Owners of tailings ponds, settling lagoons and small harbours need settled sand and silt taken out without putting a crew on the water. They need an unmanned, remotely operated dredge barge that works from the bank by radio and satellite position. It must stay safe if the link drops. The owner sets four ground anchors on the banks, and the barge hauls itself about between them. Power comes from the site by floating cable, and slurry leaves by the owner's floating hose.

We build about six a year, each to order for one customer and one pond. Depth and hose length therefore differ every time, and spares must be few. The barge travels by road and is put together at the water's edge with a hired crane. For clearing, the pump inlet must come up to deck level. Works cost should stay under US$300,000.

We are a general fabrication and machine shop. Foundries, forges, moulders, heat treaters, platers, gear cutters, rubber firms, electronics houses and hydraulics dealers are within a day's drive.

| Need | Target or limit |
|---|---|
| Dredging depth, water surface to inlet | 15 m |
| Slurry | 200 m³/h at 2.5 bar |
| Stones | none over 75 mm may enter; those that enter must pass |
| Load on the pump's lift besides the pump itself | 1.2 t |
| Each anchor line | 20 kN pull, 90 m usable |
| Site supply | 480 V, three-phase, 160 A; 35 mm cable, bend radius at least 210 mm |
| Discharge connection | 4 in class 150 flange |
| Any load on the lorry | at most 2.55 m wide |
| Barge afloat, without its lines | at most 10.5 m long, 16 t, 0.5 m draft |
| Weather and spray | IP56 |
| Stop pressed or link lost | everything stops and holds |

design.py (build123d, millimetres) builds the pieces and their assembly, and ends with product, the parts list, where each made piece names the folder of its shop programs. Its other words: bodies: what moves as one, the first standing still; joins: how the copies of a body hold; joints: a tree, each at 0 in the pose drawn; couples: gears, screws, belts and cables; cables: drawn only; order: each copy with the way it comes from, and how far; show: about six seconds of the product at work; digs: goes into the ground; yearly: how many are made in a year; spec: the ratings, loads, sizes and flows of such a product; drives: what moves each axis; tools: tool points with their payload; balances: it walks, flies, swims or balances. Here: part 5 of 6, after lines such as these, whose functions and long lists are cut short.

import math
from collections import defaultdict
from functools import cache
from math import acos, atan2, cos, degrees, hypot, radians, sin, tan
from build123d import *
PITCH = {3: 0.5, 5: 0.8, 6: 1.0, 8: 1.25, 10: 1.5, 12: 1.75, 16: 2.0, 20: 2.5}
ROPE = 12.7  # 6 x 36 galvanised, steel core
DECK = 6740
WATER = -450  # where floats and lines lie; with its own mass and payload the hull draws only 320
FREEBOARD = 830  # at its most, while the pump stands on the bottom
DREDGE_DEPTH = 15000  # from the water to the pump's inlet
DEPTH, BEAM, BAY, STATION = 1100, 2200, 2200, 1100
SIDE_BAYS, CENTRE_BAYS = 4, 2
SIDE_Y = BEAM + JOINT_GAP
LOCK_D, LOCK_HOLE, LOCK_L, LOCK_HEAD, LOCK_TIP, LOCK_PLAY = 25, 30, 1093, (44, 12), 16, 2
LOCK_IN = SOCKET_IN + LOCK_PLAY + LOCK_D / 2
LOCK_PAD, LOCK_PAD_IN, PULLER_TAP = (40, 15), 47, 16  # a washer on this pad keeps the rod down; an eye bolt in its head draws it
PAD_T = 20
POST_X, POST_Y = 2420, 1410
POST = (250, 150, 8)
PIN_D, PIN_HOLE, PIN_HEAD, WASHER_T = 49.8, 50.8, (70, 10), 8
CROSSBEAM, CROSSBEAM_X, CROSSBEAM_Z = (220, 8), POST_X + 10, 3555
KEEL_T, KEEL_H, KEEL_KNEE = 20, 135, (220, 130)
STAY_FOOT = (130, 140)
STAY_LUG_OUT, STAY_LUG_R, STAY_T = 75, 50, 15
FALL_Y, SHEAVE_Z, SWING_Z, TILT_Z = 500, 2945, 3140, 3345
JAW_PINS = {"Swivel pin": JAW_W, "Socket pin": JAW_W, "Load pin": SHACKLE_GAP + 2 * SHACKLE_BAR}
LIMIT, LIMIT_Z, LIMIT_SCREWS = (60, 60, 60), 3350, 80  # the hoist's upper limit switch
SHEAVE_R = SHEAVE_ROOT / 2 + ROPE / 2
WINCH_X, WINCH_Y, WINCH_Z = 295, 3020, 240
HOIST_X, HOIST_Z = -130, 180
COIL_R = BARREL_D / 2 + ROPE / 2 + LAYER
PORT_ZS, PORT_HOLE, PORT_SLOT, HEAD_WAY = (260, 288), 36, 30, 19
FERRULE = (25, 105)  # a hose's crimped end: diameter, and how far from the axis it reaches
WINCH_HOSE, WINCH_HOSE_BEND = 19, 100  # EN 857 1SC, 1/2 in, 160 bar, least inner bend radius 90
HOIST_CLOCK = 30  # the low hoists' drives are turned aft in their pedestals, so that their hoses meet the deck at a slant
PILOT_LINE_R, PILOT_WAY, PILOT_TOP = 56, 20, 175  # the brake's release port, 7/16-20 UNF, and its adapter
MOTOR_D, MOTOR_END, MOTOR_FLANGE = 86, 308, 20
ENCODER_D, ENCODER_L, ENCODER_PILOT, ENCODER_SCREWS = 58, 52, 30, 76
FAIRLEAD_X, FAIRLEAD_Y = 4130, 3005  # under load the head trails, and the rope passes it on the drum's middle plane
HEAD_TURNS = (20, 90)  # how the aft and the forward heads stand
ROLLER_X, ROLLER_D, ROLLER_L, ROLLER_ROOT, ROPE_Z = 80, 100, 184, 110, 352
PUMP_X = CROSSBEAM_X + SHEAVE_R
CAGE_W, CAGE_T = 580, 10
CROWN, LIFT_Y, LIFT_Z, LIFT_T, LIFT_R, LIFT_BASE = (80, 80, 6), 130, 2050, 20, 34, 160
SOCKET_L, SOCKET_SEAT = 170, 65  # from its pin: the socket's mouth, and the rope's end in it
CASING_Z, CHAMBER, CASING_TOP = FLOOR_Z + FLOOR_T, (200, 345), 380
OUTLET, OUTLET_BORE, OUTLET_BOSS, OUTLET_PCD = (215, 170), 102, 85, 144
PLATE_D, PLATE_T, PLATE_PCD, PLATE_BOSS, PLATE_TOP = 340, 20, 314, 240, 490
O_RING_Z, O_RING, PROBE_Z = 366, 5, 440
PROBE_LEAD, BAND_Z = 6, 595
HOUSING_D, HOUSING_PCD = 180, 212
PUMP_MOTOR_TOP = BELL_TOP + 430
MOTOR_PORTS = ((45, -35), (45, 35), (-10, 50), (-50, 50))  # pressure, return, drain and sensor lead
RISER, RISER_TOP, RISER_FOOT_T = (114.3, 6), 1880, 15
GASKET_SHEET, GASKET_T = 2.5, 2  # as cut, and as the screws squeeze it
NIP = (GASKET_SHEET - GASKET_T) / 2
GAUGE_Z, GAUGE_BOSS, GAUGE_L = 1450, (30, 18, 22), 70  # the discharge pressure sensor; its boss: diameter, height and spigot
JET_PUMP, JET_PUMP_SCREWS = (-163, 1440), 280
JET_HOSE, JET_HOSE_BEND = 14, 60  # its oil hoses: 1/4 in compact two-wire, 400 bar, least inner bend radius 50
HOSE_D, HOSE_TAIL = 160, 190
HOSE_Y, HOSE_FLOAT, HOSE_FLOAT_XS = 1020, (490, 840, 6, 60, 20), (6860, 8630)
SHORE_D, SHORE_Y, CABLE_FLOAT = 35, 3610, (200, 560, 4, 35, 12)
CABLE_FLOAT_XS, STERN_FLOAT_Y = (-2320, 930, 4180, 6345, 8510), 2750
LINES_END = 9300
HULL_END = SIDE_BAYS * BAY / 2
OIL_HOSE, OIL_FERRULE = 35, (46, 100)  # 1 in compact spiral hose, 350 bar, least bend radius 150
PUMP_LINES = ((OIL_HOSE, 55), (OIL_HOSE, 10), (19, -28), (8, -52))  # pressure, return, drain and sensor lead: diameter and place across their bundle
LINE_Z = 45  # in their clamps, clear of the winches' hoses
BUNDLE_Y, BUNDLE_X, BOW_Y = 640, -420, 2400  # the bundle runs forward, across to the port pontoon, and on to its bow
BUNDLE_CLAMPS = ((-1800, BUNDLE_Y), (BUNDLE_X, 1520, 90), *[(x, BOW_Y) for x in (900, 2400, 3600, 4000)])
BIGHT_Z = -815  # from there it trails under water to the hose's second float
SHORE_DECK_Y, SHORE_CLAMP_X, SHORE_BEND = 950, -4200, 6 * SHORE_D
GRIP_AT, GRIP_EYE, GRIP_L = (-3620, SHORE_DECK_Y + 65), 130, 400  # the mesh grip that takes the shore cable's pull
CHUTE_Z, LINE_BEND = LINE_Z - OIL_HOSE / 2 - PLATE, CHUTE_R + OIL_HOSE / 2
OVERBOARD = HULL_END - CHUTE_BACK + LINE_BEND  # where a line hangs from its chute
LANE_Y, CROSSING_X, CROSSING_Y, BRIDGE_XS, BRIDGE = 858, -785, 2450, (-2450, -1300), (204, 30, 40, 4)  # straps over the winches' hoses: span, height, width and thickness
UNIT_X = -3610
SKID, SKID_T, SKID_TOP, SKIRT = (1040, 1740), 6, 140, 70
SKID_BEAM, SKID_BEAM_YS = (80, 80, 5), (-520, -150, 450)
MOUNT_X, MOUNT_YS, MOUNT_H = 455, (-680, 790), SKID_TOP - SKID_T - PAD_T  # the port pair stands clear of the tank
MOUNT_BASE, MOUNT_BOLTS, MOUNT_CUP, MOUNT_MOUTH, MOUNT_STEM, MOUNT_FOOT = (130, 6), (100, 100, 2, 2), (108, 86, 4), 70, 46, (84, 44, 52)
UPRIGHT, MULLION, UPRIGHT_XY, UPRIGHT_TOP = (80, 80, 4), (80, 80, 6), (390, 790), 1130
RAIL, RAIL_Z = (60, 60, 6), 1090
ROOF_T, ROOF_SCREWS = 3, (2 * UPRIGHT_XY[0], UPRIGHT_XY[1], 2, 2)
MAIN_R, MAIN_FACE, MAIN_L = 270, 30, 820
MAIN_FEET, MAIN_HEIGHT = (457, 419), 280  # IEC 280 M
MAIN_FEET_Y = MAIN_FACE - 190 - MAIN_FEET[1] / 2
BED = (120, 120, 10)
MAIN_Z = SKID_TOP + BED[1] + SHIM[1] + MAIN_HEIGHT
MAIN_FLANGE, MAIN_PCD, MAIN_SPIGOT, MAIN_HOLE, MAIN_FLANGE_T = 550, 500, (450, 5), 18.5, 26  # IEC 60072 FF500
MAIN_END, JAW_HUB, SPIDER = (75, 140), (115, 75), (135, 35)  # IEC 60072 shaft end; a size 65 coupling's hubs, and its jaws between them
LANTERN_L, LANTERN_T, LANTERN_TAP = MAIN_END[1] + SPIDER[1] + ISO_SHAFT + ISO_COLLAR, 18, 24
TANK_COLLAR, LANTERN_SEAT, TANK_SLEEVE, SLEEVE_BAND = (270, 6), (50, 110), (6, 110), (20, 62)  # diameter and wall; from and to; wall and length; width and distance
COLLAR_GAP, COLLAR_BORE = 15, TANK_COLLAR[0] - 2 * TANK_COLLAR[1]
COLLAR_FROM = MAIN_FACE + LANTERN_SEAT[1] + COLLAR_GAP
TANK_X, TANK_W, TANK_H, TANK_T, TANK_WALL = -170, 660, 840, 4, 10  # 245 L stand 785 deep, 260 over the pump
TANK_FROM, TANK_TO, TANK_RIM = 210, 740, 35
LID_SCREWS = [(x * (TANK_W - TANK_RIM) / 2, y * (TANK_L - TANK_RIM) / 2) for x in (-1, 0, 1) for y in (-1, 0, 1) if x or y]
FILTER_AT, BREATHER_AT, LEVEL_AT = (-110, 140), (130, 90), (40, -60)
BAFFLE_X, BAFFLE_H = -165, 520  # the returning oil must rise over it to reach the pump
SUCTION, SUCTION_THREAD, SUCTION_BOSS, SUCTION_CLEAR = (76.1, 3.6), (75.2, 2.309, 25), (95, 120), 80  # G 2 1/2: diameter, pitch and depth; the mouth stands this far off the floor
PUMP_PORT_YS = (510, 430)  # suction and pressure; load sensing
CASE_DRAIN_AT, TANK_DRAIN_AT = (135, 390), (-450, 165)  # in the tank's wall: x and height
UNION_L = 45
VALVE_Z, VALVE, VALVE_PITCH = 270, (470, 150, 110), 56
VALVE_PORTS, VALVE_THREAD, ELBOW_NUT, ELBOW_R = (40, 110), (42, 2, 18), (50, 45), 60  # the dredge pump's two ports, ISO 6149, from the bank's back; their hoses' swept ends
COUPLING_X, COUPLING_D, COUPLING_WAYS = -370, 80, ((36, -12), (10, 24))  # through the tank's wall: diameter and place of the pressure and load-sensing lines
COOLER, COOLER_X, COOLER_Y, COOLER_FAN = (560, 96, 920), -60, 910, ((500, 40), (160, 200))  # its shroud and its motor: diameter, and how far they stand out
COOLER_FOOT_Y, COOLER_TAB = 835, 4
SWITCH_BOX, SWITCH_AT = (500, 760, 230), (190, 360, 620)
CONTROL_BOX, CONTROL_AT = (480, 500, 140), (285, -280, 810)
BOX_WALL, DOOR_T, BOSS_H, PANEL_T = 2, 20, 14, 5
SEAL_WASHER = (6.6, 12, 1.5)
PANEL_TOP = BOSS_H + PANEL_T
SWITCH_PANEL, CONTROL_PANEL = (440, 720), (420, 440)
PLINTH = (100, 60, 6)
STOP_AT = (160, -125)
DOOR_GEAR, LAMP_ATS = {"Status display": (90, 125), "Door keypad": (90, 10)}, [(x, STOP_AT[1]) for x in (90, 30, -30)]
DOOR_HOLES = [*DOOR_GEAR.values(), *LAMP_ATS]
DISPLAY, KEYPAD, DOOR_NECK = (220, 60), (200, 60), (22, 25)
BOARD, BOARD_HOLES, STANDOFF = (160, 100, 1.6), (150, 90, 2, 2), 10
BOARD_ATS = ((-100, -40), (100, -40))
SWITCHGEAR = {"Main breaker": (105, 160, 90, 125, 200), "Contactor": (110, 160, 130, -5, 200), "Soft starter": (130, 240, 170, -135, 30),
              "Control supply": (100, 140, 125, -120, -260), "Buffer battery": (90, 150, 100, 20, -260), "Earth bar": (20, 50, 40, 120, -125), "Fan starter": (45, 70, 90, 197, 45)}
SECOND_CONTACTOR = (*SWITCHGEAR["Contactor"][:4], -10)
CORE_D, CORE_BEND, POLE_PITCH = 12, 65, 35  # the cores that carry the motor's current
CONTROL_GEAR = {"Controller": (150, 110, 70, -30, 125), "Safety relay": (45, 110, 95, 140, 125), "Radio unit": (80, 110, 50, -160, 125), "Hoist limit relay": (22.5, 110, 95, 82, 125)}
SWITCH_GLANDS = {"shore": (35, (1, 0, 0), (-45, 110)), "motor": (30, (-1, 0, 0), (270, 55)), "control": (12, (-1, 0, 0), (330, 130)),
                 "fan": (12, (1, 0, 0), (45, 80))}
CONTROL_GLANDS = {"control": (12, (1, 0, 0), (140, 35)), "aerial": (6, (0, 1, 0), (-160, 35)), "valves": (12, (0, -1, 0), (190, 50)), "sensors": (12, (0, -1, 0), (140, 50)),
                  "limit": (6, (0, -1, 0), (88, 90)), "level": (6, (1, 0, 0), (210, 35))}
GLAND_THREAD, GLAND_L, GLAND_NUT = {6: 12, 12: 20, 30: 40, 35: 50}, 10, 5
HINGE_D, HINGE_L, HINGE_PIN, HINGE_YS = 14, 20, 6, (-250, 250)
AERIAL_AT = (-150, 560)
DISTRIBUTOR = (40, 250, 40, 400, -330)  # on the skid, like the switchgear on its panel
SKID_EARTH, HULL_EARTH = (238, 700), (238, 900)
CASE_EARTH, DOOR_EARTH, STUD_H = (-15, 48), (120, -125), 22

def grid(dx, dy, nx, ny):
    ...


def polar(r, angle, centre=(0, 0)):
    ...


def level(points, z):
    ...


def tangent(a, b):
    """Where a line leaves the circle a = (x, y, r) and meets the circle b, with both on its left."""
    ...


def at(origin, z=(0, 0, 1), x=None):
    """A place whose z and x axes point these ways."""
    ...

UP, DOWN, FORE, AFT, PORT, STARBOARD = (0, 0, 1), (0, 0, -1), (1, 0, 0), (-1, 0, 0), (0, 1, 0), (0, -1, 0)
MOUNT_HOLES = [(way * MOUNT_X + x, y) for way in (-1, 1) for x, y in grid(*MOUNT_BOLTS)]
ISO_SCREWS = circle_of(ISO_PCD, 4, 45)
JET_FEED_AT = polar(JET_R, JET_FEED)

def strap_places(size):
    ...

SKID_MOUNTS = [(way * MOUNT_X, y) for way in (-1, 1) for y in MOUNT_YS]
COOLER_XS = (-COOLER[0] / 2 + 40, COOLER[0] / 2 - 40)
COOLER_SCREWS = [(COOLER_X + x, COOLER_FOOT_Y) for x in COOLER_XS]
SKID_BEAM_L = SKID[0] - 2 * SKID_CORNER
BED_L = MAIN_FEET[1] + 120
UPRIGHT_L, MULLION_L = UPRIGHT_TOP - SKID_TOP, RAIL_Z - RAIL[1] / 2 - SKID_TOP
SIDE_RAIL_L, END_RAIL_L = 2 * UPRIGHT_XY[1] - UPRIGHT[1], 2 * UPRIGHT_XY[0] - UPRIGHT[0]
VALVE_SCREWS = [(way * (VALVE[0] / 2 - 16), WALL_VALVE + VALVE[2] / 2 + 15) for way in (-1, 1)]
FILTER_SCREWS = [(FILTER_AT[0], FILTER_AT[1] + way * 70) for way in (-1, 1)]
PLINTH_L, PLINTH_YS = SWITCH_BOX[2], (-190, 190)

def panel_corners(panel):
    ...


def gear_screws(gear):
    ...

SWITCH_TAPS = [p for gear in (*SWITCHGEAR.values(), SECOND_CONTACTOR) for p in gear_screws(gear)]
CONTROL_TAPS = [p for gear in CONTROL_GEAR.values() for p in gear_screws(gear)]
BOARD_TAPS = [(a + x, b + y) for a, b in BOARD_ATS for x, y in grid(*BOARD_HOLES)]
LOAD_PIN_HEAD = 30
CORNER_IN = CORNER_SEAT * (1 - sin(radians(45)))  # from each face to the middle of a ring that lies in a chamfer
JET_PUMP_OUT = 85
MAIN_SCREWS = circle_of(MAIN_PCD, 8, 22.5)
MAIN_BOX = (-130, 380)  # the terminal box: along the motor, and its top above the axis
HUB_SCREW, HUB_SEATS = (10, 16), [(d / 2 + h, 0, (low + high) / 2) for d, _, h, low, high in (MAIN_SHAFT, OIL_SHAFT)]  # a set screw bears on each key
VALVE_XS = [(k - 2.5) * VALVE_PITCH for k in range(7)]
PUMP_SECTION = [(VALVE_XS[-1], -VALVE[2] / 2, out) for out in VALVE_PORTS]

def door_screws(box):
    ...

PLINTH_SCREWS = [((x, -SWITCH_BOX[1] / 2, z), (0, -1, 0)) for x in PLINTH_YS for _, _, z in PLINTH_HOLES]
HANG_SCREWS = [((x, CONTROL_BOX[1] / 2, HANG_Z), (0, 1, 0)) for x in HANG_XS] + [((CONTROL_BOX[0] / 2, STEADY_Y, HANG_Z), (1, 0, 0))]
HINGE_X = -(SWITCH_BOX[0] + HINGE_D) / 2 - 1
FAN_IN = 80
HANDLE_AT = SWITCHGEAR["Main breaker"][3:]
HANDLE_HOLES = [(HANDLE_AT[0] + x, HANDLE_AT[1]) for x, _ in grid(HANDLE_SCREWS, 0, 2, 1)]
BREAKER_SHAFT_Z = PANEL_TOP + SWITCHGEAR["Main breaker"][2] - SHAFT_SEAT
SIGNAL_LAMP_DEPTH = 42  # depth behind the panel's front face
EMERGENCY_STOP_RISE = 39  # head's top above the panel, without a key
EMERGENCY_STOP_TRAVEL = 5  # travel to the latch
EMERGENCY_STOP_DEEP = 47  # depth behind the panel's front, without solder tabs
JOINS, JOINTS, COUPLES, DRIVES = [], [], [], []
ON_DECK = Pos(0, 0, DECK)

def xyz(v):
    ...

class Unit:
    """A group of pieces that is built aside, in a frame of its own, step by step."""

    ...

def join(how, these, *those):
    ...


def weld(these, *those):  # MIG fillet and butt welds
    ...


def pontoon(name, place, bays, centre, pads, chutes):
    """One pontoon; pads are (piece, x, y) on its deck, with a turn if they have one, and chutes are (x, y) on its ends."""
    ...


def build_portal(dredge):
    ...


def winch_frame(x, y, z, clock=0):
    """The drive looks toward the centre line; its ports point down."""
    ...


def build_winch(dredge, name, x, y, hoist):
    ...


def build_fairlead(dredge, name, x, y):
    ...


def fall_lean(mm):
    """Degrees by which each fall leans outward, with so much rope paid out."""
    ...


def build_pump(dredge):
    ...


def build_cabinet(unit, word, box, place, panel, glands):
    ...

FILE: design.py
def build_power_unit(dredge):
    unit = dredge.group("power unit", Pos(UNIT_X, 0))
    tray = unit.put("Skid tray", Pos(0, 0, SKID_TOP) * Rot(180, 0, 0))
    weld(unit.many("Skid beam", [at((-SKID_BEAM_L / 2, y, SKID_TOP - SKID_T - SKID_BEAM[1] / 2), FORE) for y in SKID_BEAM_YS], DOWN), tray)
    weld(unit.many("Motor bed", [at((way * MAIN_FEET[0] / 2, MAIN_FEET_Y + BED_L / 2, SKID_TOP + BED[1] / 2), STARBOARD) for way in (-1, 1)]), tray)
    weld(unit.many("Cabinet plinth", [at((SWITCH_AT[0], SWITCH_AT[1] + y, SKID_TOP + PLINTH[0] / 2), FORE, UP) for y in PLINTH_YS]), tray)
    tank_z, tank_y, tank_top = SKID_TOP + TANK_H / 2, (TANK_FROM + TANK_TO) / 2, SKID_TOP + TANK_H
    wall = unit.put("Tank wall", at((TANK_X, TANK_FROM + TANK_WALL, tank_z), STARBOARD))
    weld(unit.put("Tank coupling", at((COUPLING_X, TANK_FROM, MAIN_Z), STARBOARD), PORT), wall)
    collar = unit.put("Tank collar", at((0, COLLAR_FROM, MAIN_Z), PORT), STARBOARD)
    weld(collar, wall)
    weld(unit.put("Earth stud", Pos(*SKID_EARTH, SKID_TOP)), tray)
    shell = unit.put("Tank shell", at((TANK_X, TANK_TO, tank_z), STARBOARD, UP))
    weld(unit.put("Tank baffle", at((BAFFLE_X, TANK_FROM + TANK_WALL, SKID_TOP), FORE), UP, TANK_H), tray, wall, shell)
    weld([wall, shell], tray, unit.put("Tank rim", Pos(TANK_X, tank_y, tank_top)))
    weld(wall, shell)
    turn = lambda x: Rot(0, 0, 180 * (x < 0))
    corners = grid(2 * UPRIGHT_XY[0], 2 * UPRIGHT_XY[1], 2, 2)
    posts = unit.many("Corner upright", [Pos(x, y, SKID_TOP) * turn(x) for x, y in corners])
    middles = unit.many("Middle upright", [Pos(way * UPRIGHT_XY[0], 0, SKID_TOP) * turn(way) for way in (-1, 1)])
    weld(posts + middles, tray)
    for k, rail in enumerate(unit.many("Side rail", [at((way * UPRIGHT_XY[0], SIDE_RAIL_L / 2, RAIL_Z), STARBOARD) for way in (-1, 1)])):
        weld(rail, middles[k], *posts[2 * k:2 * k + 2])
    for k, rail in enumerate(unit.many("End rail", [at((-END_RAIL_L / 2, way * UPRIGHT_XY[1], RAIL_Z), FORE) for way in (-1, 1)])):
        weld(rail, *posts[k::2])
    caps = unit.many("Upright cap", [Pos(x, y, UPRIGHT_TOP) for x, y in corners])
    eyes = unit.many("Lifting eye", [at((x - STAY_T / 2, y, UPRIGHT_TOP + WASHER_T), FORE) for x, y in corners])
    for post, cap, eye in zip(posts, caps, eyes):
        weld(cap, post, eye)
    on_wall = lambda x, y, out: (TANK_X + x, TANK_FROM - out, tank_z + y)
    for piece, (x, z) in (("Drain union", CASE_DRAIN_AT), ("Drain plug", TANK_DRAIN_AT)):
        unit.put(piece, at((x, TANK_FROM, z), STARBOARD), STARBOARD, 20)
    unit.put("Valve bank", at((TANK_X, TANK_FROM, VALVE_Z), STARBOARD), [(0, -20, 0), (70, 0, 0), (0, -100, 0), (0, 0, 1000)])
    unit.screws("Thread lock bolt", 10, 25, [on_wall(x, y, 12) for x, y in VALVE_SCREWS], STARBOARD)  # the compound also seals the threads in the tank's wall
    unit.many("Hose elbow", [Pos(TANK_X + x, TANK_FROM - out, VALVE_Z + z) for x, z, out in PUMP_SECTION], DOWN, 200)
    seam = COLLAR_FROM - COLLAR_GAP / 2
    sleeve = unit.put("Tank sleeve", at((0, seam, MAIN_Z), STARBOARD), STARBOARD)
    bands = unit.many("Sleeve band", [at((0, seam + way * SLEEVE_BAND[1] / 2, MAIN_Z), STARBOARD) for way in (-1, 1)], STARBOARD, 120)
    unit.many("Motor shim", [Pos(x, MAIN_FEET_Y + y, SKID_TOP + BED[1]) * turn(x) for x, y in grid(*MAIN_FEET, 2, 2)])
    shaft = "power shaft"
    line = unit.group("motor and pump", at((0, MAIN_FACE, MAIN_Z), PORT, AFT))
    motor = line.pair("Main motor", "Main rotor", Pos(), (None, shaft))
    line.put("Jaw coupling", body=shaft)
    for x, y, z in HUB_SEATS:
        line.screws("Set screw", *HUB_SCREW, [(x + HUB_SCREW[1], y, z)], FORE, shaft, aside=[(JAW_HUB[0] / 2, 0, 0)])
    join("clamp", sleeve, collar, line.put("Pump lantern", travel=LANTERN_L), *bands)  # the bands are drawn tight once the feet are bolted down
    line.screws("Hex bolt", 16, 65, level(MAIN_SCREWS, LANTERN_T))
    for x, y in MAIN_SCREWS:
        line.put("Nut M16", at((x, y, -MAIN_FLANGE_T), DOWN), [(0, 0, -25), (x / 2, y / 2, 0)])
    line.put("Motor ring", Pos(0, 0, LANTERN_L - CORNER_IN))
    line.pair("Oil pump", "Oil pump barrel", Pos(), (None, shaft))
    line.screws("Hex bolt", 16, 45, level(ISO_SCREWS, LANTERN_L + 24))
    unit.take(line, STARBOARD, 1700)
    line.hinge(shaft, "hull", shaft)
    DRIVES.append({"joint": shaft, "by": motor, "rated": 480, "peak": 900, "speed": 10680})
    for x, y in grid(*MAIN_FEET, 2, 2):
        unit.screws("Thread lock bolt", 20, 70, [(x, MAIN_FEET_Y + y, SKID_TOP + BED[1] - BED[2])], DOWN, aside=[(0, math.copysign(100, y), 0), (math.copysign(400, x), 0, 0)])
        unit.put("Nut M20", Pos(x, MAIN_FEET_Y + y, MAIN_Z - MAIN_HEIGHT + 30), [(0, 0, 32), (math.copysign(400, x), 0, 0)])
    unit.put("Suction pipe", Pos(0, PUMP_PORT_YS[0], MAIN_Z - SUCTION_BOSS[1]), [(0, 0, -30), (0, 136, 0), (0, 0, 1000)])
    lid_z, under_rail = tank_top + TANK_WALL + GASKET_T, [(0, 0, 30), (-TANK_W, 0, 0)]
    unit.put("Tank gasket", Pos(TANK_X, tank_y, lid_z - GASKET_T - NIP), under_rail)
    unit.put("Tank lid", Pos(TANK_X, tank_y, lid_z), under_rail)
    on_lid = lambda p, up=0: (TANK_X + p[0], tank_y + p[1], lid_z + TANK_WALL + up)
    unit.screws("Cap screw", 8, 20, map(on_lid, LID_SCREWS))
    unit.put("Return filter", Pos(*on_lid(FILTER_AT)), UP, 620)
    unit.screws("Cap screw", 8, 20, [on_lid(p, 10) for p in FILTER_SCREWS])
    unit.put("Tank breather", Pos(*on_lid(BREATHER_AT)), UP, 20)
    unit.put("Level switch", Pos(*on_lid(LEVEL_AT)), UP, 180)
    unit.put("Oil cooler", Pos(COOLER_X, COOLER_Y, SKID_TOP), PORT, 200)
    unit.screws("Cap screw", 6, 12, [(COOLER_X + x, UPRIGHT_XY[1] + RAIL[0] / 2 + COOLER_TAB, RAIL_Z) for x in COOLER_XS], PORT)
    unit.screws("Thread lock bolt", 10, 25, level(COOLER_SCREWS, SKID_TOP + 6), aside=[(100, 0, UPRIGHT_L)])
    unit.many("Nut M10", [at(p, DOWN) for p in level(COOLER_SCREWS, SKID_TOP - SKID_T)], DOWN)
    unit.put("Sensor distributor", Pos(*DISTRIBUTOR[3:], SKID_TOP))
    unit.screws("Cap screw", 5, 10, level(gear_screws(DISTRIBUTOR), SKID_TOP + 4))
    for word, box, place, panel, glands in (("Switch", SWITCH_BOX, SWITCH_AT, SWITCH_PANEL, SWITCH_GLANDS), ("Control", CONTROL_BOX, CONTROL_AT, CONTROL_PANEL, CONTROL_GLANDS)):
        case = build_cabinet(unit, word, box, place, panel, glands)
        for piece, gear in (SWITCHGEAR if word == "Switch" else CONTROL_GEAR).items():
            case.many(piece, [Pos(*each[3:], PANEL_TOP) for each in [gear] + [SECOND_CONTACTOR] * (piece == "Contactor")], UP, box[2])
        case.screws("Cap screw", 5, 10, level(SWITCH_TAPS if word == "Switch" else CONTROL_TAPS, PANEL_TOP + 4))
        if word == "Control":
            case.many("Board standoff", [Pos(*p, PANEL_TOP) for p in BOARD_TAPS], UP, 20)
            case.many("Valve driver board", [Pos(*p, PANEL_TOP + STANDOFF) for p in BOARD_ATS], UP, box[2])
            case.screws("Cap screw", 3, 6, level(BOARD_TAPS, PANEL_TOP + STANDOFF + BOARD[2]))
        unit.take(case, [(0, -40, -35), (400, 0, 0)] if word == "Control" else FORE, 400)
        fixings = defaultdict(list)
        for (u, v, w), (du, dv, dw) in PLINTH_SCREWS if word == "Switch" else HANG_SCREWS:
            fixings[-dw, -du, -dv].append(Vector(place) + Vector(w, u, v) - Vector(dw, du, dv) * BOX_WALL)
        for inward, points in fixings.items():
            unit.many("Sealing washer", [at(p, inward) for p in points], inward, 15)
            unit.screws("Cap screw", 6, 10, [p + Vector(inward) * SEAL_WASHER[2] for p in points], inward)
        door = unit.group(f"{word.lower()} door", at(place, FORE) * Pos(0, 0, box[2]))
        leaf = door.put(f"{word} door")
        if word == "Switch":
            weld(door.put("Earth stud", at((*DOOR_EARTH, DOOR_T - BOX_WALL), DOWN), DOWN), leaf)
            handle = door.pair("Handle bezel", "Breaker handle", Pos(*HANDLE_AT, DOOR_T), (None, "breaker handle"))
            door.screws("Cap screw", 5, 10, level(HANDLE_HOLES, DOOR_T - BOX_WALL), DOWN)
            door.hinge("breaker handle", "hull", "breaker handle", (*HANDLE_AT, DOOR_T), range=[0, 90], holds_by=handle)
            unit.put("Breaker shaft", at(place, FORE) * Pos(*HANDLE_AT, BREAKER_SHAFT_Z), FORE, box[2], "breaker handle")
        else:
            for piece, p in DOOR_GEAR.items():
                door.put(piece, Pos(*p, DOOR_T))
                door.put("Panel nut", Pos(*p, DOOR_T), DOWN)
            for p in LAMP_ATS:
                door.step([door.copy(f"Signal lamp {part}", Pos(*p, DOOR_T)) for part in ("body", "lens", "terminals")])
                door.put("Signal lamp nut", Pos(*p, DOOR_T), DOWN)
            door.pair("Emergency stop body", "Emergency stop head", Pos(*STOP_AT, DOOR_T), (None, "stop button"))
            door.put("Emergency stop nut", Pos(*STOP_AT, DOOR_T), DOWN)
            door.put("Emergency stop contacts", Pos(*STOP_AT, DOOR_T), DOWN)
            JOINTS.append({"name": "stop button", "type": "slide", "on": "hull", "moves": "stop button", "at": door.point((*STOP_AT, DOOR_T + EMERGENCY_STOP_RISE)),
                           "axis": door.way(DOWN), "range": [0, EMERGENCY_STOP_TRAVEL]})
        unit.take(door, FORE)
        if word == "Switch":
            unit.many("Hinge pin", [Pos(place[0] + box[2], place[1] + HINGE_X, place[2] + y + 1.5 * HINGE_L - 0.2) for y in HINGE_YS], UP, 3 * HINGE_L + 5)
        unit.screws("Cap screw", 6, 20, [(place[0] + box[2] + DOOR_T - 10, place[1] + x, place[2] + y) for x, y in door_screws(box)], FORE)
    roof_z = RAIL_Z + RAIL[1] / 2
    roof = unit.group("roof", Pos(0, 0, roof_z))
    roof.put("Unit roof")
    roof.put("Roof aerial", Pos(*AERIAL_AT, ROOF_T), UP, 40)
    roof.put("Nut M16", at((*AERIAL_AT, 0), DOWN), DOWN, 30)
    unit.take(roof, UP, 150)
    unit.screws("Cap screw", 6, 10, level(grid(*ROOF_SCREWS), roof_z + ROOF_T))
    for x, y in SKID_MOUNTS:
        dredge.step([dredge.copy(piece, Pos(UNIT_X + x, y, PAD_T)) for piece in ("Mount housing", "Rubber mount", "Mount core")], UP, 30)
    dredge.screws("Thread lock bolt", 12, 20, [(UNIT_X + x, pad + y, PAD_T + MOUNT_BASE[1]) for pad in MOUNT_YS for x, y in MOUNT_HOLES])
    dredge.take(unit)
    dredge.screws("Thread lock bolt", 16, 30, [(UNIT_X + x, y, SKID_TOP) for x, y in SKID_MOUNTS])


PAY_OUT = radians(COIL_R)  # mm of rope a degree
HOIST_RANGE = (-DECK, DREDGE_DEPTH + FREEBOARD - DECK)
CORNERS = {f"{end} {word}": (way, side) for word, side in (("starboard", -1), ("port", 1)) for end, way in (("aft", -1), ("forward", 1))}


def build_float(buoy, word, size):
    shells = [buoy.put(f"{word} float shell", Rot(turn, 0, 0)) for turn in (180, 0)]
    # The straps are buckled tight, and squeeze the shells onto the line
    join("tie", [buoy.put(f"{word} float strap", at((along, 0, 0), FORE), in_place="tied") for along in strap_places(size)], *shells)
    return buoy


def build_dredge():
    dredge = Unit("", ON_DECK)
    centre_x = -CENTRE_BAYS * BAY / 2
    pads = [("Winch pad", HOIST_X, way * FALL_Y) for way in (-1, 1)] + [("Skid pad", UNIT_X, y) for y in MOUNT_YS]
    pads += [("Earth stud", UNIT_X + HULL_EARTH[0], HULL_EARTH[1]), ("Hose clamp", *BUNDLE_CLAMPS[0]), ("Cable clamp", SHORE_CLAMP_X, SHORE_DECK_Y)]
    locks = [(centre_x + x, y) for x, y in grid(STATION, BEAM - 2 * LOCK_IN, 2 * CENTRE_BAYS, 2)]
    keepers = [(x, y - math.copysign(LOCK_PAD_IN, y)) for x, y in locks]
    pads += [("Lock pad", *p) for p in (*keepers, GRIP_AT)] + [("Hose bridge", x, side * LANE_Y) for x in BRIDGE_XS for side in (-1, 1)]
    centre, deck = pontoon("centre pontoon", Pos(centre_x, 0), CENTRE_BAYS, True, pads, [(-HULL_END, SHORE_DECK_Y)])
    dredge.take(centre)
    for side, word in ((-1, "starboard"), (1, "port")):
        pads = [("Post pad", POST_X, side * POST_Y), ("Stay pad", STAY_FOOT[0], side * POST_Y)]
        pads += [(piece, way * x, side * y) for piece, x, y in (("Winch pad", WINCH_X, WINCH_Y), ("Fairlead pad", FAIRLEAD_X, FAIRLEAD_Y)) for way in (-1, 1)]
        pads += [("Hose bridge", CROSSING_X, side * CROSSING_Y, 90)] + [("Hose clamp", *p) for p in BUNDLE_CLAMPS[1:] if side > 0]
        dredge.take(pontoon(f"{word} pontoon", Pos(0, side * SIDE_Y) * Rot(0, 0, 90 + 90 * side), SIDE_BAYS, False, pads, [(HULL_END, BOW_Y)] * (side > 0))[0], (0, side, 0))
    for rod, (x, y) in zip(dredge.many("Lock rod", [Pos(*p) for p in locks], UP, LOCK_L + 10), locks):
        join("rests", rod, deck[int(x > centre_x), 1 if y > 0 else -1])
    dredge.many("End washer", [Pos(*p, LOCK_PAD[1]) for p in keepers])
    dredge.screws("Thread lock bolt", 16, 20, level(keepers, LOCK_PAD[1] + WASHER_T))
    dredge.put("Cable grip", Pos(*GRIP_AT, LOCK_PAD[1]))
    dredge.put("End washer", Pos(*GRIP_AT, LOCK_PAD[1] + WASHER_T))
    dredge.screws("Thread lock bolt", 16, 30, [(*GRIP_AT, LOCK_PAD[1] + 2 * WASHER_T)])
    build_portal(dredge)
    for name, (way, side) in CORNERS.items():
        build_winch(dredge, name, way * WINCH_X, side * WINCH_Y, False)
        build_fairlead(dredge, name, way * FAIRLEAD_X, side * FAIRLEAD_Y)
    coils = [build_winch(dredge, f"{word} hoist", HOIST_X, side * FALL_Y, True) for word, side in (("starboard", -1), ("port", 1))]
    build_power_unit(dredge)
    build_pump(dredge)
    COUPLES.append({"follows": "hoist", "drive": "starboard hoist drum", "ratio": PAY_OUT, "drum": coils[0]})
    # The hose's floats are strapped on for the depth of the site: the first as far from the pump as the inlet goes down. All shells are filled with foam
    floats = [("Hose", HOSE_FLOAT, Pos(x, HOSE_Y, WATER)) for x in HOSE_FLOAT_XS] + [("Cable", CABLE_FLOAT, Pos(x, SHORE_Y, WATER)) for x in CABLE_FLOAT_XS]
    floats.append(("Cable", CABLE_FLOAT, Pos(-OVERBOARD, STERN_FLOAT_Y, WATER) * Rot(0, 0, 90)))
    for k, (word, size, place) in enumerate(floats):
        dredge.take(build_float(dredge.group(f"{word.lower()} float {k + 1}", place), word, size))
    return dredge.steps


ORDER = build_dredge()


# ---------------------------------------------------------------- ropes, hoses and cables

CABLES = []
LEAD_BEND = 3.2
STEEL_ROPE, BLUE_HOSE, BLACK_CABLE, EARTH_WIRE, STEEL_TUBE = "#e6e6ee paint", "#0a7ad8 rubber", "black rubber", "green plastic", "blackened steel"


def run(corners, radius, body="hull", place=ON_DECK):
    """Points and headings along straight legs with round corners."""
    corners = [(place * Pos(*c)).position for c in corners]
    ways = [(b - a).normalized() for a, b in zip(corners, corners[1:])]
    points = [(corners[0], ways[0])]
    for corner, before, after in zip(corners[1:], ways, ways[1:]):
        setback = radius * tan(radians(before.get_angle(after)) / 2)
        points += [(corner - before * setback, before), (corner + after * setback, after)]
    points.append((corners[-1], ways[-1]))
    return [[body, xyz(p), xyz(way)] for (p, way), last in zip(points, [None] + points) if not last or (p - last[0]).length > 1]


def cable(d, finish, *legs):
    CABLES.append({"d": d, "finish": finish, "through": [point for leg in legs for point in leg]})


def lay(d, finish, *corners, place=ON_DECK, radius=None):
    cable(d, finish, run(corners, radius or LEAD_BEND * d, place=place))


ON_PUMP, ON_UNIT = Pos(PUMP_X, 0, 0), ON_DECK * Pos(UNIT_X, 0)

# Where the anchor lines enter the water; they run on to anchors on the bank
ANCHOR_LEADS = {"aft starboard": (-6400, -5150, WATER), "forward starboard": (7150, -8300, WATER), "aft port": (-6400, 5150, WATER), "forward port": (8600, 4100, WATER)}


def lay_ropes():
    for side, word in ((-1, "starboard"), (1, "port")):
        sheave, drum = (CROSSBEAM_X, SHEAVE_Z, SHEAVE_R), (HOIST_X, HOIST_Z, COIL_R)
        onto, off = tangent(sheave, drum)
        rise = xyz(Vector(onto[0] - off[0], 0, onto[1] - off[1]).normalized())
        y, (out, up) = side * FALL_Y, polar(SOCKET_L, 90 - fall_lean(0), (LIFT_Y, LIFT_Z))
        low = Vector(PUMP_X, side * out, up)
        fall = xyz((low - Vector(PUMP_X, y, DECK + SHEAVE_Z)).normalized())
        over = [(polar(SHEAVE_R, a, sheave), [sin(radians(a)), 0, -cos(radians(a))]) for a in (90, 45)]
        round_sheave = [[f"{word} block", [x, y, DECK + z], xyz(way)] for (x, z), way in [(onto, rise), *over, ((PUMP_X, SHEAVE_Z), fall)]]
        cable(ROPE, STEEL_ROPE, [["hull", [off[0], y, DECK + off[1]], rise]], round_sheave, [[f"{word} socket", xyz(low), fall], ["pump", xyz(low + Vector(fall) * (SOCKET_L - SOCKET_SEAT)), fall]])
    groove = ROLLER_ROOT / 2 + ROPE / 2
    for name, (way, side) in CORNERS.items():
        roller = polar(ROLLER_X, side * HEAD_TURNS[way > 0], (way * FAIRLEAD_X, side * FAIRLEAD_Y))
        start, end, hand = (way * WINCH_X, side * WINCH_Y, WINCH_Z + COIL_R), ANCHOR_LEADS[name], way * side
        onto, off = tangent((*start[:2], 0), (*roller, hand * groove))[1], tangent((*roller, hand * groove), (*end[:2], 0))[0]
        inward, outward = (Vector(*onto, ROPE_Z) - Vector(start)).normalized(), (Vector(end) - Vector(*off, ROPE_Z)).normalized()
        points = (("hull", start, inward), (f"{name} fairlead", (*onto, ROPE_Z), inward), (f"{name} fairlead", (*off, ROPE_Z), outward), ("hull", end, outward))
        cable(ROPE, STEEL_ROPE, [[body, xyz(Vector(p) + Vector(0, 0, DECK)), xyz(v)] for body, p, v in points])


# The discharge hose's arch, from the pump up to the water: x, y, height above deck
HOSE_ARCH = ((2990, 260, -3900), (3190, 400, -3150), (3470, 560, -2300), (3850, 720, -1600), (4380, 870, -1000), (5050, 980, -600), (5750, HOSE_Y, WATER))
ARCH_START = (0.26, 0.15, 1)
LASH_TURNS = (80, 45, 20, 10, 0, -10, -15)  # where the pump's lines are lashed to it at each of these points: degrees round from its port side toward its back
CHAFE_SLEEVE = 4


def smooth(points, first, last):
    points = [Vector(p) for p in points]
    ways = [Vector(first), *[(b - a).normalized() for a, b in zip(points, points[2:])], Vector(last)]
    return [["hull", xyz(p + Vector(0, 0, DECK)), xyz(way.normalized())] for p, way in zip(points, ways)]


def lay_lines():
    tail = (PUMP_X + OUTLET[0], OUTLET[1], RISER_TOP + GASKET_T + HOSE_TAIL)
    cable(HOSE_D, "#77787c rubber", [["pump", xyz(tail), list(UP)]], smooth(HOSE_ARCH, ARCH_START, FORE), run([(HOSE_FLOAT_XS[0] - 600, HOSE_Y, WATER), (LINES_END, HOSE_Y, WATER)], 0))
    # The shore cable: gland, grip, clamp and stern chute, then a slack bight to its first float
    x, y, z = UNIT_X + SWITCH_AT[0] + SWITCH_GLANDS["shore"][2][1], SWITCH_AT[1] + SWITCH_BOX[0] / 2 - GLAND_L, SWITCH_AT[2] + SWITCH_GLANDS["shore"][2][0]
    lane = (SHORE_DECK_Y, LINE_Z)
    afloat = [(-OVERBOARD, *p) for p in (lane, (SHORE_DECK_Y, -1000), (1600, -1000), (2250, WATER), (SHORE_Y, WATER))]
    cable(SHORE_D, "#3a3a3e rubber", run([(x, y, z), (x, SHORE_DECK_Y, z), (x, *lane), (GRIP_AT[0], *lane)], SHORE_BEND),
          run([(SHORE_CLAMP_X, *lane), *afloat, (LINES_END, SHORE_Y, WATER)], LINE_BEND))


def sensor_port(k, edge, z):
    """From a socket of the distributor, over the skid's edge and down to the deck."""
    y = DISTRIBUTOR[4] + (k - 4) * 24
    return [(UNIT_X + DISTRIBUTOR[3] + DISTRIBUTOR[0] / 2, y, SKID_TOP + 12), (edge, y, SKID_TOP + 12), (edge, y, z)]


def lay_pump_lines():
    """Pressure, return, drain and sensor lead, strapped together in a chafe sleeve

    They are lashed to the discharge hose from the pump to its second float, and go up and down with it. Only the bight from that float back to the port bow's chute is free:
    when the pump draws the hose in, it sinks ahead of the port pontoon, clear of the slot and the falls. Straps, sleeve and the bight's sag are left off"""
    clear, (d_float, l_float, *_), bight_r = UNIT_X + SKID[0] / 2 + 150, HOSE_FLOAT, (BOW_Y - HOSE_Y - HOSE_FLOAT[0] / 2) / 2
    first, last = HOSE_FLOAT_XS[0] - l_float / 2, HOSE_FLOAT_XS[-1] + l_float / 2
    seats = [(point, HOSE_D, turn) for point, turn in zip(smooth(HOSE_ARCH, ARCH_START, FORE), LASH_TURNS)]
    seats += [(point, d_float, LASH_TURNS[-1]) for point in run([(x, HOSE_Y, WATER) for x in (first, last)], 0)]
    union, drop = UNIT_X + CASE_DRAIN_AT[0], TANK_FROM - VALVE_PORTS[1] - 38
    starts = [[(UNIT_X + TANK_X + VALVE_XS[-1] + ELBOW_R + OIL_FERRULE[1], TANK_FROM - out, LINE_Z)] for out in VALVE_PORTS]
    starts.append([(union, TANK_FROM - UNION_L, CASE_DRAIN_AT[1]), (union, drop, CASE_DRAIN_AT[1]), (union, drop, LINE_Z)])
    starts.append([*sensor_port(3, clear - 95, LINE_Z), (clear - 95, drop - 24, LINE_Z)])
    for (d, across), start, port in zip(PUMP_LINES, starts, MOTOR_PORTS):
        y, lane, bow = start[-1][1], BUNDLE_Y + across, BOW_Y + across
        plan = [(clear - 30, y), (clear + 150 - across / 2, y), (clear + 650 - across / 2, lane), (BUNDLE_X - across, lane), (BUNDLE_X - across, bow), (OVERBOARD, bow)]
        lashed = []
        for (_, point, way), seat, turn in seats:
            back = Vector(way).cross(Vector(PORT)).normalized()
            side, up = polar((seat + d) / 2 + CHAFE_SLEEVE, turn + degrees(2 * across / (seat + OIL_HOSE)))
            lashed.insert(0, ["hull", xyz(Vector(point) + back.cross(Vector(way)) * side + back * up), xyz(-Vector(way))])
        x, z = polar(across, 45, (last + bight_r, (DECK + BIGHT_Z + lashed[0][1][2] - across) / 2))
        turning = [["hull", xyz((x, BOW_Y - bight_r, z)), xyz(Vector(0, -1, 0.25).normalized())]]
        crown = (75, 35 - 1.3 * across)
        down = run([(*crown, 2150), (*crown, 1820), (*port, 1500), (*port, PUMP_MOTOR_TOP + OIL_FERRULE[1] * (d == OIL_HOSE))], LINE_BEND, "pump", ON_PUMP)
        cable(d, BLUE_HOSE, run([*start, (clear - 50, y, LINE_Z)], 5 * d), run([*level(plan, LINE_Z), (OVERBOARD, bow, BIGHT_Z), (last, bow, BIGHT_Z)], LINE_BEND), turning, lashed, down)


def lay_hydraulics():
    under, floor = VALVE_Z - VALVE[2] / 2, WINCH_HOSE / 2 + 1
    # Two hoses and an encoder lead for each winch, side by side on the deck; they are taken off at the winch when the pontoons are parted
    winches = [(way * WINCH_X, side * WINCH_Y, WINCH_Z) for side in (-1, 1) for way in (-1, 1)] + [(HOIST_X, side * FALL_Y, HOIST_Z) for side in (-1, 1)]
    for k, (x, y, z) in enumerate(winches):
        side, hoist = (1 if y > 0 else -1), z == HOIST_Z
        rank, clock = 2 if hoist else int(x > 0), HOIST_CLOCK * hoist
        slant = lambda across, height: (x - (z - height) * tan(radians(clock)), across, height)
        for n, port_z in enumerate(PORT_ZS):
            lane = 2 * rank + n
            port = (UNIT_X + TANK_X + VALVE_XS[k], TANK_FROM - 50 - 40 * n, under)
            turn, out = UNIT_X + SKID[0] / 2 + 80 + 22 * lane, side * (900 - 22 * lane)
            start_y = TANK_FROM - 110 + side * (130 - 22 * lane)
            motor_y = y - side * port_z
            way_out = [port, (*port[:2], floor), (UNIT_X + 330, start_y, floor), (turn, start_y, floor), (turn, out, floor)]
            cross = -800 + 22 * lane
            run_y = motor_y - side * 50 * (rank == 1)
            last = [(cross, out, floor), (cross, run_y, floor), *[(0, run_y, floor), (x - 150, motor_y, floor)] * (rank == 1), slant(motor_y, floor)]
            lay(WINCH_HOSE, BLUE_HOSE, *way_out, *last, slant(motor_y, z - FERRULE[1] * cos(radians(clock))), radius=WINCH_HOSE_BEND)
        frame = ON_DECK * winch_frame(x, y, z, clock)
        lay(6, BLACK_CABLE, (0, -MOTOR_D / 2 + 1, 215), (0, -PILOT_LINE_R - 8, 215), (0, -PILOT_LINE_R, PILOT_TOP), place=frame, radius=16)
        lead_y, low, out = y + side * PORT_ZS[1], 5, side * (925 + 10 * rank) if not hoist else side * 770
        edge, cross = UNIT_X + SKID[0] / 2 + 20 + 10 * rank, -825 - 10 * rank
        start = [*sensor_port(3 + side * (3 - rank), edge, low), (edge, out, low)]
        over = [(cross, out, low), (cross, lead_y + side * 14 * (rank == 1), low), *[(0, lead_y + side * 14, low)] * (rank == 1)] if not hoist else [(x - 400, out, low), (x - 300, lead_y, low)]
        end = [slant(lead_y, low), slant(lead_y, z - ENCODER_D / 2 * cos(radians(clock)))]
        if hoist:
            lay(8, BLUE_HOSE, *start, *over, *end)
        else:  # it turns outboard inside the hoses, on their radius
            turning = [(BRIDGE_XS[1], out, low), over[0], (cross, side * BEAM / 2, low)]
            cable(8, BLUE_HOSE, run([*start, (BRIDGE_XS[0], out, low)], 8 * LEAD_BEND), run(turning, WINCH_HOSE_BEND), run([(cross, side * CROSSING_Y, low), *over[1:], *end], 8 * LEAD_BEND))
    # Two leads up the port post to the limit switch: the bus, which goes on to the two load pins, and the switch's two channels, from the Hoist limit relay
    edge, inner, relay = UNIT_X + SKID[0] / 2 + 10, POST_Y - POST[1] / 2 - 4, CONTROL_GEAR["Hoist limit relay"]
    x, y = UNIT_X + CONTROL_AT[0] + CONTROL_GLANDS["limit"][2][1], CONTROL_AT[1] + CONTROL_GLANDS["limit"][2][0]
    channels = [(x, y, CONTROL_AT[2] + relay[4] - relay[1] / 2), (x, y, SKID_TOP + 20), (edge, y, SKID_TOP + 20), (edge, y, 12), (edge, SKID[1] / 2, 12)]
    for d, start, off in ((8, sensor_port(7, edge, 5), 0), (6, channels, 10)):
        lane, across, post, keel = 945 + off, 1165 + off, POST_X + 80 - off, CROSSBEAM_X + KEEL_T / 2 + 22 - off
        lay(d, BLUE_HOSE, *start, (edge - off, lane, 5), (-900 - off, lane, 5), (-900 - off, across, 5), (-830, across, 26), (-680, across, 26), (-630, across, 5), (post, across, 5), (post, across, 400),
            (post, inner, 550), (post, inner, 3200), (keel, inner - 60, LIMIT_Z + 70), (keel, 0, LIMIT_Z + 70), (keel, 0, LIMIT_Z + LIMIT[1] / 2))
    pin = CROSSBEAM_X + JAW_PINS["Load pin"] / 2 + LOAD_PIN_HEAD
    for side in (-1, 1):
        lay(6, BLUE_HOSE, (keel + 25, side * LIMIT[0] / 2, TILT_Z), (pin + 30, side * 200, TILT_Z), (pin + 30, side * FALL_Y, TILT_Z), (pin, side * FALL_Y, TILT_Z))
    jet_y = CAGE_W / 2 - JET_PUMP_OUT
    cable(30, BLACK_CABLE, run([(JET_PUMP[0], jet_y, JET_PUMP[1] - 190), (JET_PUMP[0], jet_y, 700), (*JET_FEED_AT, 450), (*JET_FEED_AT, CASING_Z + 50)], 100, "pump", ON_PUMP))
    for x in (-20, 20):
        cable(JET_HOSE, BLACK_CABLE, run([(x - 40, 65, PUMP_MOTOR_TOP - 40), (x - 40, 140, PUMP_MOTOR_TOP - 40), (x - 40, 140, JET_PUMP[1] + 230), (JET_PUMP[0] + x, jet_y, JET_PUMP[1] + 230),
                                    (JET_PUMP[0] + x, jet_y, JET_PUMP[1] + 120)], JET_HOSE_BEND, "pump", ON_PUMP))
    band, plug = -(HOUSING_D + PROBE_LEAD) / 2, PUMP_MOTOR_TOP - 40
    way = ((-PLATE_BOSS / 2 - 30, PROBE_Z), (-175, PROBE_Z), (-175, 520), (band, BAND_Z - 35), (band, BAND_Z + 35), (-135, 690), (-135, plug), (-65, plug))
    cable(PROBE_LEAD, BLACK_CABLE, run([(0, y, z) for y, z in way], 20, "pump", ON_PUMP))
    y = OUTLET[1] - RISER[0] / 2 - GAUGE_BOSS[1] - GAUGE_L
    cable(PROBE_LEAD, BLACK_CABLE, run([(OUTLET[0], y, GAUGE_Z), (OUTLET[0], -20, GAUGE_Z), (OUTLET[0], -20, plug), (75, -20, plug)], 20, "pump", ON_PUMP))
    # In the power unit: pressure and load-sensing hoses from the pump to the tank's wall; steel tubes from there to the valve bank, valve bank to cooler, cooler to filter
    lid = SKID_TOP + TANK_H + 2 * TANK_WALL + GASKET_T
    for (d, dx), port_y, out in zip(COUPLING_WAYS, PUMP_PORT_YS, (116, 60)):
        x = COUPLING_X + dx
        lay(d, BLACK_CABLE, (-115, port_y, MAIN_Z), (x, port_y, MAIN_Z), (x, TANK_FROM + 30, MAIN_Z), place=ON_UNIT, radius=165)
        lay(d, STEEL_TUBE, (x, TANK_FROM, MAIN_Z), (x, TANK_FROM - out, MAIN_Z), (x, TANK_FROM - out, VALVE_Z + VALVE[2] / 2), place=ON_UNIT)
    x, y = TANK_X - TANK_W / 2 - 45, TANK_FROM - VALVE[1] / 2
    lay(42, STEEL_TUBE, (TANK_X - VALVE[0] / 2, y, VALVE_Z), (x, y, VALVE_Z), (x, COOLER_Y, VALVE_Z), (COOLER_X - COOLER[0] / 2, COOLER_Y, VALVE_Z), place=ON_UNIT)
    filter_x, filter_y = TANK_X + FILTER_AT[0], (TANK_FROM + TANK_TO) / 2 + FILTER_AT[1]
    lay(42, STEEL_TUBE, (filter_x + 35, COOLER_Y - COOLER[1] / 2, lid + 34), (filter_x + 35, filter_y + 45, lid + 34), place=ON_UNIT)
    # The level switch has two leads: its readings go to the bus, its two contacts straight to the Safety relay
    x, y, z, gap = TANK_X + LEVEL_AT[0], (TANK_FROM + TANK_TO) / 2 + LEVEL_AT[1], SKID_TOP + 12, SWITCH_AT[0] - 12
    lay(6, BLACK_CABLE, (x, y - 15, lid + 25), (x, TANK_FROM - 10, lid + 25), (gap, TANK_FROM - 10, lid + 25), (gap, TANK_FROM - 10, z), (gap, 100, z), (320, 60, z), (320, -234, z),
        (DISTRIBUTOR[3] - DISTRIBUTOR[0] / 2, -234, z), place=ON_UNIT)
    relay, (v, w) = CONTROL_GEAR["Safety relay"], CONTROL_GLANDS["level"][2]
    inside = [(CONTROL_AT[0] + w, CONTROL_AT[1] + relay[3] + 12, CONTROL_AT[2] + up) for up in (v, relay[4] + relay[1] / 2)]
    lay(6, BLACK_CABLE, (x, y - 15, lid + 40), (x, 80, lid + 40), (inside[0][0], 80, inside[0][2]), *inside, place=ON_UNIT)


def side_of(gear, way, along=0, z=60):
    return gear[3] + way * gear[0] / 2, gear[4] + along, z


def end_of(gear, way, along=0, z=60):
    return gear[3] + along, gear[4] + way * gear[1] / 2, z


def hairpin(a, b, y):
    """From one terminal out to this height on the panel, across, and in to another."""
    return a, (a[0], y, a[2]), (b[0], y, b[2]), b


def wire_switchgear():
    switch = ON_UNIT * at(SWITCH_AT, FORE)
    wire = lambda d, finish, *corners, **words: lay(d, finish, *corners, place=switch, **words)
    (breaker, first, starter, supply, battery, bar, fan), second = SWITCHGEAR.values(), SECOND_CONTACTOR
    wall, (shore_v, shore_w), (motor_v, motor_w) = SWITCH_BOX[0] / 2, SWITCH_GLANDS["shore"][2], SWITCH_GLANDS["motor"][2]
    mouth = wall - GLAND_L
    # The sheaths end at the glands; the shore cable's cores have 165 to turn up into the breaker, the motor's 120 over the starter
    for k, colour in zip((-1, 0, 1), ("brown plastic", "black plastic", "grey plastic")):
        pole, z, low, high = k * POLE_PITCH, 68 + k * (CORE_D + 2), shore_v + k * CORE_D, motor_v + k * CORE_D
        for corners in (((mouth, low, shore_w), (breaker[3] + pole, low, shore_w), end_of(breaker, -1, pole, 75)),
                        hairpin(end_of(breaker, 1, pole, z), end_of(first, 1, pole, z), end_of(first, 1)[1] + CORE_BEND + 15),
                        (end_of(first, -1, pole), end_of(second, 1, pole)),
                        hairpin(end_of(second, -1, pole, z), end_of(starter, -1, pole, z), end_of(second, -1)[1] - CORE_BEND - 15),
                        (end_of(starter, 1, pole, motor_w), (starter[3] + pole, high, motor_w), (-mouth, high, motor_w))):
            wire(CORE_D, colour, *corners, radius=CORE_BEND)
    wire(8, BLACK_CABLE, *hairpin(end_of(breaker, 1, 18, 35), end_of(fan, 1, 0, 35), 325))
    wire(8, BLACK_CABLE, side_of(fan, -1, 0, 30), *hairpin((62, fan[4], 30), end_of(supply, 1, 15, 30), -150))
    wire(8, BLACK_CABLE, side_of(supply, 1), side_of(battery, -1))
    wire(6, BLACK_CABLE, side_of(battery, 1), (wall - FAN_IN, battery[4], 60))
    wire(6, BLACK_CABLE, *hairpin(end_of(supply, 1, 30, 105), end_of(second, -1, 0, 105), -130))
    wire(6, BLACK_CABLE, end_of(second, 1, 0, 105), end_of(first, -1, 0, 105))
    wire(6, BLACK_CABLE, end_of(supply, 1, -30, 105), end_of(starter, -1, -15, 105))
    # Earth: shore cable > bar > motor cable, cabinet and door; cabinet > skid > hull, past the rubber mounts
    (x, y), (v, w) = bar[3:], CASE_EARTH
    wire(10, EARTH_WIRE, (mouth, shore_v, shore_w - CORE_D), (x, shore_v, 60), end_of(bar, 1, 0, 35), radius=50)
    wire(10, EARTH_WIRE, (-mouth, motor_v, 41), (-207, motor_v, 41), (-207, y, 41), side_of(bar, -1, 0, 41))
    wire(8, EARTH_WIRE, side_of(bar, 1, 0, w), (190, y, w), (190, v, w), (wall - BOX_WALL - STUD_H, v, w))
    wire(6, EARTH_WIRE, (x, y, PANEL_TOP + bar[2]), (x, y, 140), (-30, y, 140), (-30, y, 195), (*DOOR_EARTH, 195), (*DOOR_EARTH, SWITCH_BOX[2] + DOOR_T - BOX_WALL - STUD_H))
    z = SWITCH_AT[2] + v
    lay(8, EARTH_WIRE, (SWITCH_AT[0] + w, SWITCH_AT[1] + wall + STUD_H, z), (*SKID_EARTH, z), (*SKID_EARTH, SKID_TOP + STUD_H), place=ON_UNIT)
    lay(8, EARTH_WIRE, (SKID_EARTH[0], SKID_EARTH[1] + 6, SKID_TOP + 13), (*HULL_EARTH, SKID_TOP + 13), (*HULL_EARTH, STUD_H), place=ON_UNIT)
    x, y, z = SWITCH_AT[0] + motor_w, MAIN_FACE + MAIN_BOX[0], SWITCH_AT[2] + motor_v
    lay(30, BLACK_CABLE, (x, SWITCH_AT[1] - mouth, z), (x, y, z), (110, y, z), place=ON_UNIT, radius=130)
    x, y, z = SWITCH_AT[0] + SWITCH_GLANDS["fan"][2][1], COOLER_Y + COOLER[1] / 2 + 140, SWITCH_AT[2] + SWITCH_GLANDS["fan"][2][0]
    lay(12, BLACK_CABLE, (x, SWITCH_AT[1] + fan[3] + fan[0] / 2, z), (x, y, z), (COOLER_X + COOLER_FAN[1][0] / 2, y, SKID_TOP + COOLER[2] / 2), place=ON_UNIT)
    (v, w), relay = SWITCH_GLANDS["control"][2], CONTROL_GEAR["Safety relay"]
    wire(12, BLACK_CABLE, side_of(supply, -1, 0, w), (-222, supply[4], w), (-222, 170, w), (-180, 250, w), (-180, v, w), (CONTROL_AT[1] - SWITCH_AT[1] + side_of(relay, 1)[0], v, w))


def wire_controls():
    control = ON_UNIT * at(CONTROL_AT, FORE)
    wire = lambda d, *corners: lay(d, BLACK_CABLE, *corners, place=control)
    controller, relay, radio, limit = CONTROL_GEAR.values()
    wire(8, *hairpin(end_of(relay, 1, 0, 64), end_of(controller, 1, 50, 64), 210))
    wire(8, side_of(controller, -1, 0, 35), side_of(radio, 1, 0, 35))
    wire(6, *hairpin(end_of(radio, 1, 30, 45), end_of(relay, 1, -12, 45), 225))  # the radio's stop, both channels
    wire(6, side_of(relay, -1), side_of(limit, 1))
    wire(6, side_of(limit, -1), side_of(controller, 1))
    top = PANEL_TOP + STANDOFF + BOARD[2] + 10  # in the boards' sockets
    for (x, y), dx in zip(BOARD_ATS, (-50, 50)):
        wire(6, end_of(controller, -1, dx), (controller[3] + dx, 40, 60), (x, y + 42, 60), (x, y + 42, top))
        z = 77 - dx / 10
        wire(6, end_of(relay, -1, dx / 4, z), (relay[3] + dx / 4, 32, z), (x - 18, y + 42, z), (x - 18, y + 42, top))
        wire(6, (x, y - 42, top), (x, y - 42, 60), (x, -140 + dx / 5, 60), (190, -140 + dx / 5, 50), (190, -200, 50))
    # The two coils that raise the pump are fed by way of the Hoist limit relay
    x, y = BOARD_ATS[1]
    wire(5, (x - 24, y - 42, top), (x - 24, y - 42, 70), (x - 36, y + 10, 70), (x - 36, 35, 70), end_of(limit, -1, -6, 70))
    wire(5, end_of(limit, -1, 6, 45), (limit[3] + 6, 40, 45), (200, 40, 45), (200, -165, 45), (192, -200, 48))
    wire(5, end_of(relay, -1, 0, 55), (relay[3], 0, 60), (*STOP_AT, 75), (*STOP_AT, CONTROL_BOX[2] + DOOR_T - EMERGENCY_STOP_DEEP))
    z, (x, y) = CONTROL_BOX[2] + DOOR_T - DOOR_NECK[1] + 6, controller[3:]
    wire(5, (x, y, PANEL_TOP + controller[2]), (x, y, z), (DOOR_HOLES[0][0] - DOOR_NECK[0] / 2, y, z))
    (x, display), (_, keypad), neck, deep = *DOOR_GEAR.values(), DOOR_NECK[0] / 2, CONTROL_BOX[2] + DOOR_T - SIGNAL_LAMP_DEPTH + 6
    wire(5, (x, display - neck, z), (x, keypad + neck, z))
    terminals = [(u + way * (neck - 2), v, deep) for u, v in LAMP_ATS for way in (1, -1)]
    wire(5, (x + neck, keypad, z), (x + 32, keypad, z), (x + 32, *terminals[0][1:]), terminals[0])
    for a, b in zip(terminals[1::2], terminals[2::2]):
        wire(5, a, b)
    x, y = CONTROL_AT[0] + 50, CONTROL_AT[1] + CONTROL_GLANDS["valves"][2][0]
    lay(12, BLACK_CABLE, (x, y, CONTROL_AT[2] - 200), *level([(x, y), (x - 30, 85), (170, 85), (120, 130), (TANK_X + VALVE[0] / 2, 130)], VALVE_Z), place=ON_UNIT)
    y = CONTROL_AT[1] + CONTROL_GLANDS["sensors"][2][0]
    lay(12, BLACK_CABLE, (x, CONTROL_AT[1] - 10, CONTROL_AT[2] + controller[4] - controller[1] / 2), (x, CONTROL_AT[1] - 10, CONTROL_AT[2] - 20), (x + 40, CONTROL_AT[1] - 10, CONTROL_AT[2] - 100),
        (x + 40, CONTROL_AT[1] - 10, CONTROL_AT[2] - 180), (x, y, CONTROL_AT[2] - 180), (x, y, 420), (x, DISTRIBUTOR[4] + 60, 330), (*DISTRIBUTOR[3:], 260), (*DISTRIBUTOR[3:], SKID_TOP + DISTRIBUTOR[2]), place=ON_UNIT)
    x, y, z = CONTROL_AT[0] + 35, CONTROL_AT[1] + radio[3], RAIL_Z + RAIL[1] / 2
    lay(6, BLACK_CABLE, (x, y + 15, CONTROL_AT[2] + radio[4] + radio[1] / 2), (x, y, CONTROL_AT[2] + 215), (x, y, z - 12), (AERIAL_AT[0], AERIAL_AT[1] - 200, z - 50), (*AERIAL_AT, z - 50), (*AERIAL_AT, z - 19), place=ON_UNIT)


lay_ropes()
lay_lines()
lay_pump_lines()
lay_hydraulics()
wire_switchgear()
wire_controls()


# ---------------------------------------------------------------- the product

S235, S355, C45, CRMO = "mild steel S235", "structural steel S355", "steel C45", "alloy steel 42CrMo4"
BLUE, PUMP_BLUE, RED, BLACK, YELLOW = "#0c8cf0 paint", "#1474e0 paint", "#c80f14 paint", "#1c1b1b paint", "#e2ee7a paint"
WHITE, ZINC, STAINLESS = "#f2f2ee paint", "zinc steel", "stainless steel"

MADE = [
    (S235, BLUE, "Shell plate, Hatch plate, Centre deck plate, Centre hatch plate, Side plate, Socket plate, End plate, Bulkhead, Web frame, Well frame, "
                 "Longitudinal, End longitudinal, Plate stiffener, Lock well, Hose chute, Chute web, Chute rail, Head back"),
    (S355, BLUE, "Coupling socket, Deck girder, End girder, Post pad, Stay pad, Winch pad, Fairlead pad, Skid pad, Lock pad, Post foot, Post lug, Lug rib, Post, Post diaphragm, Post eye, Head side, Head front, Head top, "
                 "Crossbeam, Beam collar, Keel plate, Keel boss, Stay foot, Stay foot lug, Stay top lug, Backstay, Stay cap, Stay eye"),
    (S355, YELLOW, "Coupling stud"),
    (C45, "#5cc4ff paint", "Lock rod"),
    (S355, "#4a4452 paint", "Block cheek"),
    (C45, ZINC, "Post pin, Stay pin, Block axle, Sheave"),
    (S355, ZINC, "Block spacer, Swing spacer, Hub washer"),
    (S355, RED, "Winch shoe, Winch pedestal, Hoist pedestal, Drive carrier, Idle housing, Fairlead yoke, Fairlead roller, Rope keeper"),
    ("aluminium 6061-T6", RED, "Winch cap"),
    ("ductile iron", RED, "Fairlead base"),
    (S355, "nickel", "Swivel spindle, Roller pin"),
    (S355, BLACK, "Drum flange, Hoist flange, Drum barrel, Drum hub"),
    (S235, "#2e2c2c paint", "Cage cheek, Cage back, Cage floor, Cage crown, Cage guard, Jet ring, Riser pipe, Riser foot, Riser clip"),
    (S355, "#2e2c2c paint", "Lifting lug, Inlet grid"),
    (S235, PUMP_BLUE, "Discharge flange"),
    (CRMO, PUMP_BLUE, "Pump casing, Pump rotor, Nose cap"),
    (S355, PUMP_BLUE, "Seal plate, Bearing housing, Motor bell"),
    (C45, "#2e2c2c paint", "Inlet nozzle"),
    ("stainless steel 316", STAINLESS, "Pump shaft, End washer, Spindle washer"),
    (C45, "blackened steel", "Coupling sleeve, Radial spacer"),
    ("wear steel 450 HB", "steel", "Back liner"),
    ("rubber NBR", "black rubber", "Riser gasket, Discharge gasket, Tank gasket"),
    ("HDPE", "#ffd400 plastic", "Hose float shell, Cable float shell"),
    (S235, BLACK, "Skid tray, Skid beam, Motor bed, Corner upright, Middle upright, Side rail, End rail, Upright cap, Lifting eye, Tank wall, Tank collar, Tank shell, Tank baffle, Tank rim, Tank lid, Cabinet plinth"),
    (S235, "#10c0f5 paint", "Unit roof"),
    (S235, ZINC, "Switchgear panel, Control panel"),
    ("FR4", "green plastic", "Valve driver board"),
]


def thread(male, d, start, end, pitch=None):
    return {"male": male, "d": d, "pitch": pitch or PITCH[d], "from": list(start), "to": list(end)}


def tapped_holes(d, points, top, depth):
    return [thread(False, d, (x, y, top), (x, y, top - depth)) for x, y in points]


def port_thread(mouth, inward, d, pitch, depth):
    return thread(False, d, mouth, xyz(Vector(mouth) + Vector(inward) * depth), pitch)


def cabinet_threads(box, panel):
    bosses = tapped_holes(6, panel_corners(panel), BOSS_H, BOSS_H - BOX_WALL)
    return bosses + tapped_holes(6, door_screws(box), box[2], 16)


def sold(name, finish, grams=None, threads=None, material=None):
    return {k: v for k, v in {"bought": name, "finish": finish, "grams": grams, "threads": threads, "material": material}.items() if v}


def bearing(piece, name, size, grams):
    return {f"{piece} {part}": sold(f"{name} {size[0]}x{size[1]}x{size[2]}", "steel", grams * share) for part, share in (("inner", 0.4), ("outer", 0.6))}


WINCH_MOTOR = "hydraulic orbital motor 80 cc, 150 N m, 138 bar, with counterbalance and brake shuttle valves and hose ends"
WINCH_BRAKE = "spring-applied multi-disc brake 200 N m, oil released, SAE A, with port adapter"
REDUCER = "two-stage planetary reducer 20:1, 2800 N m"
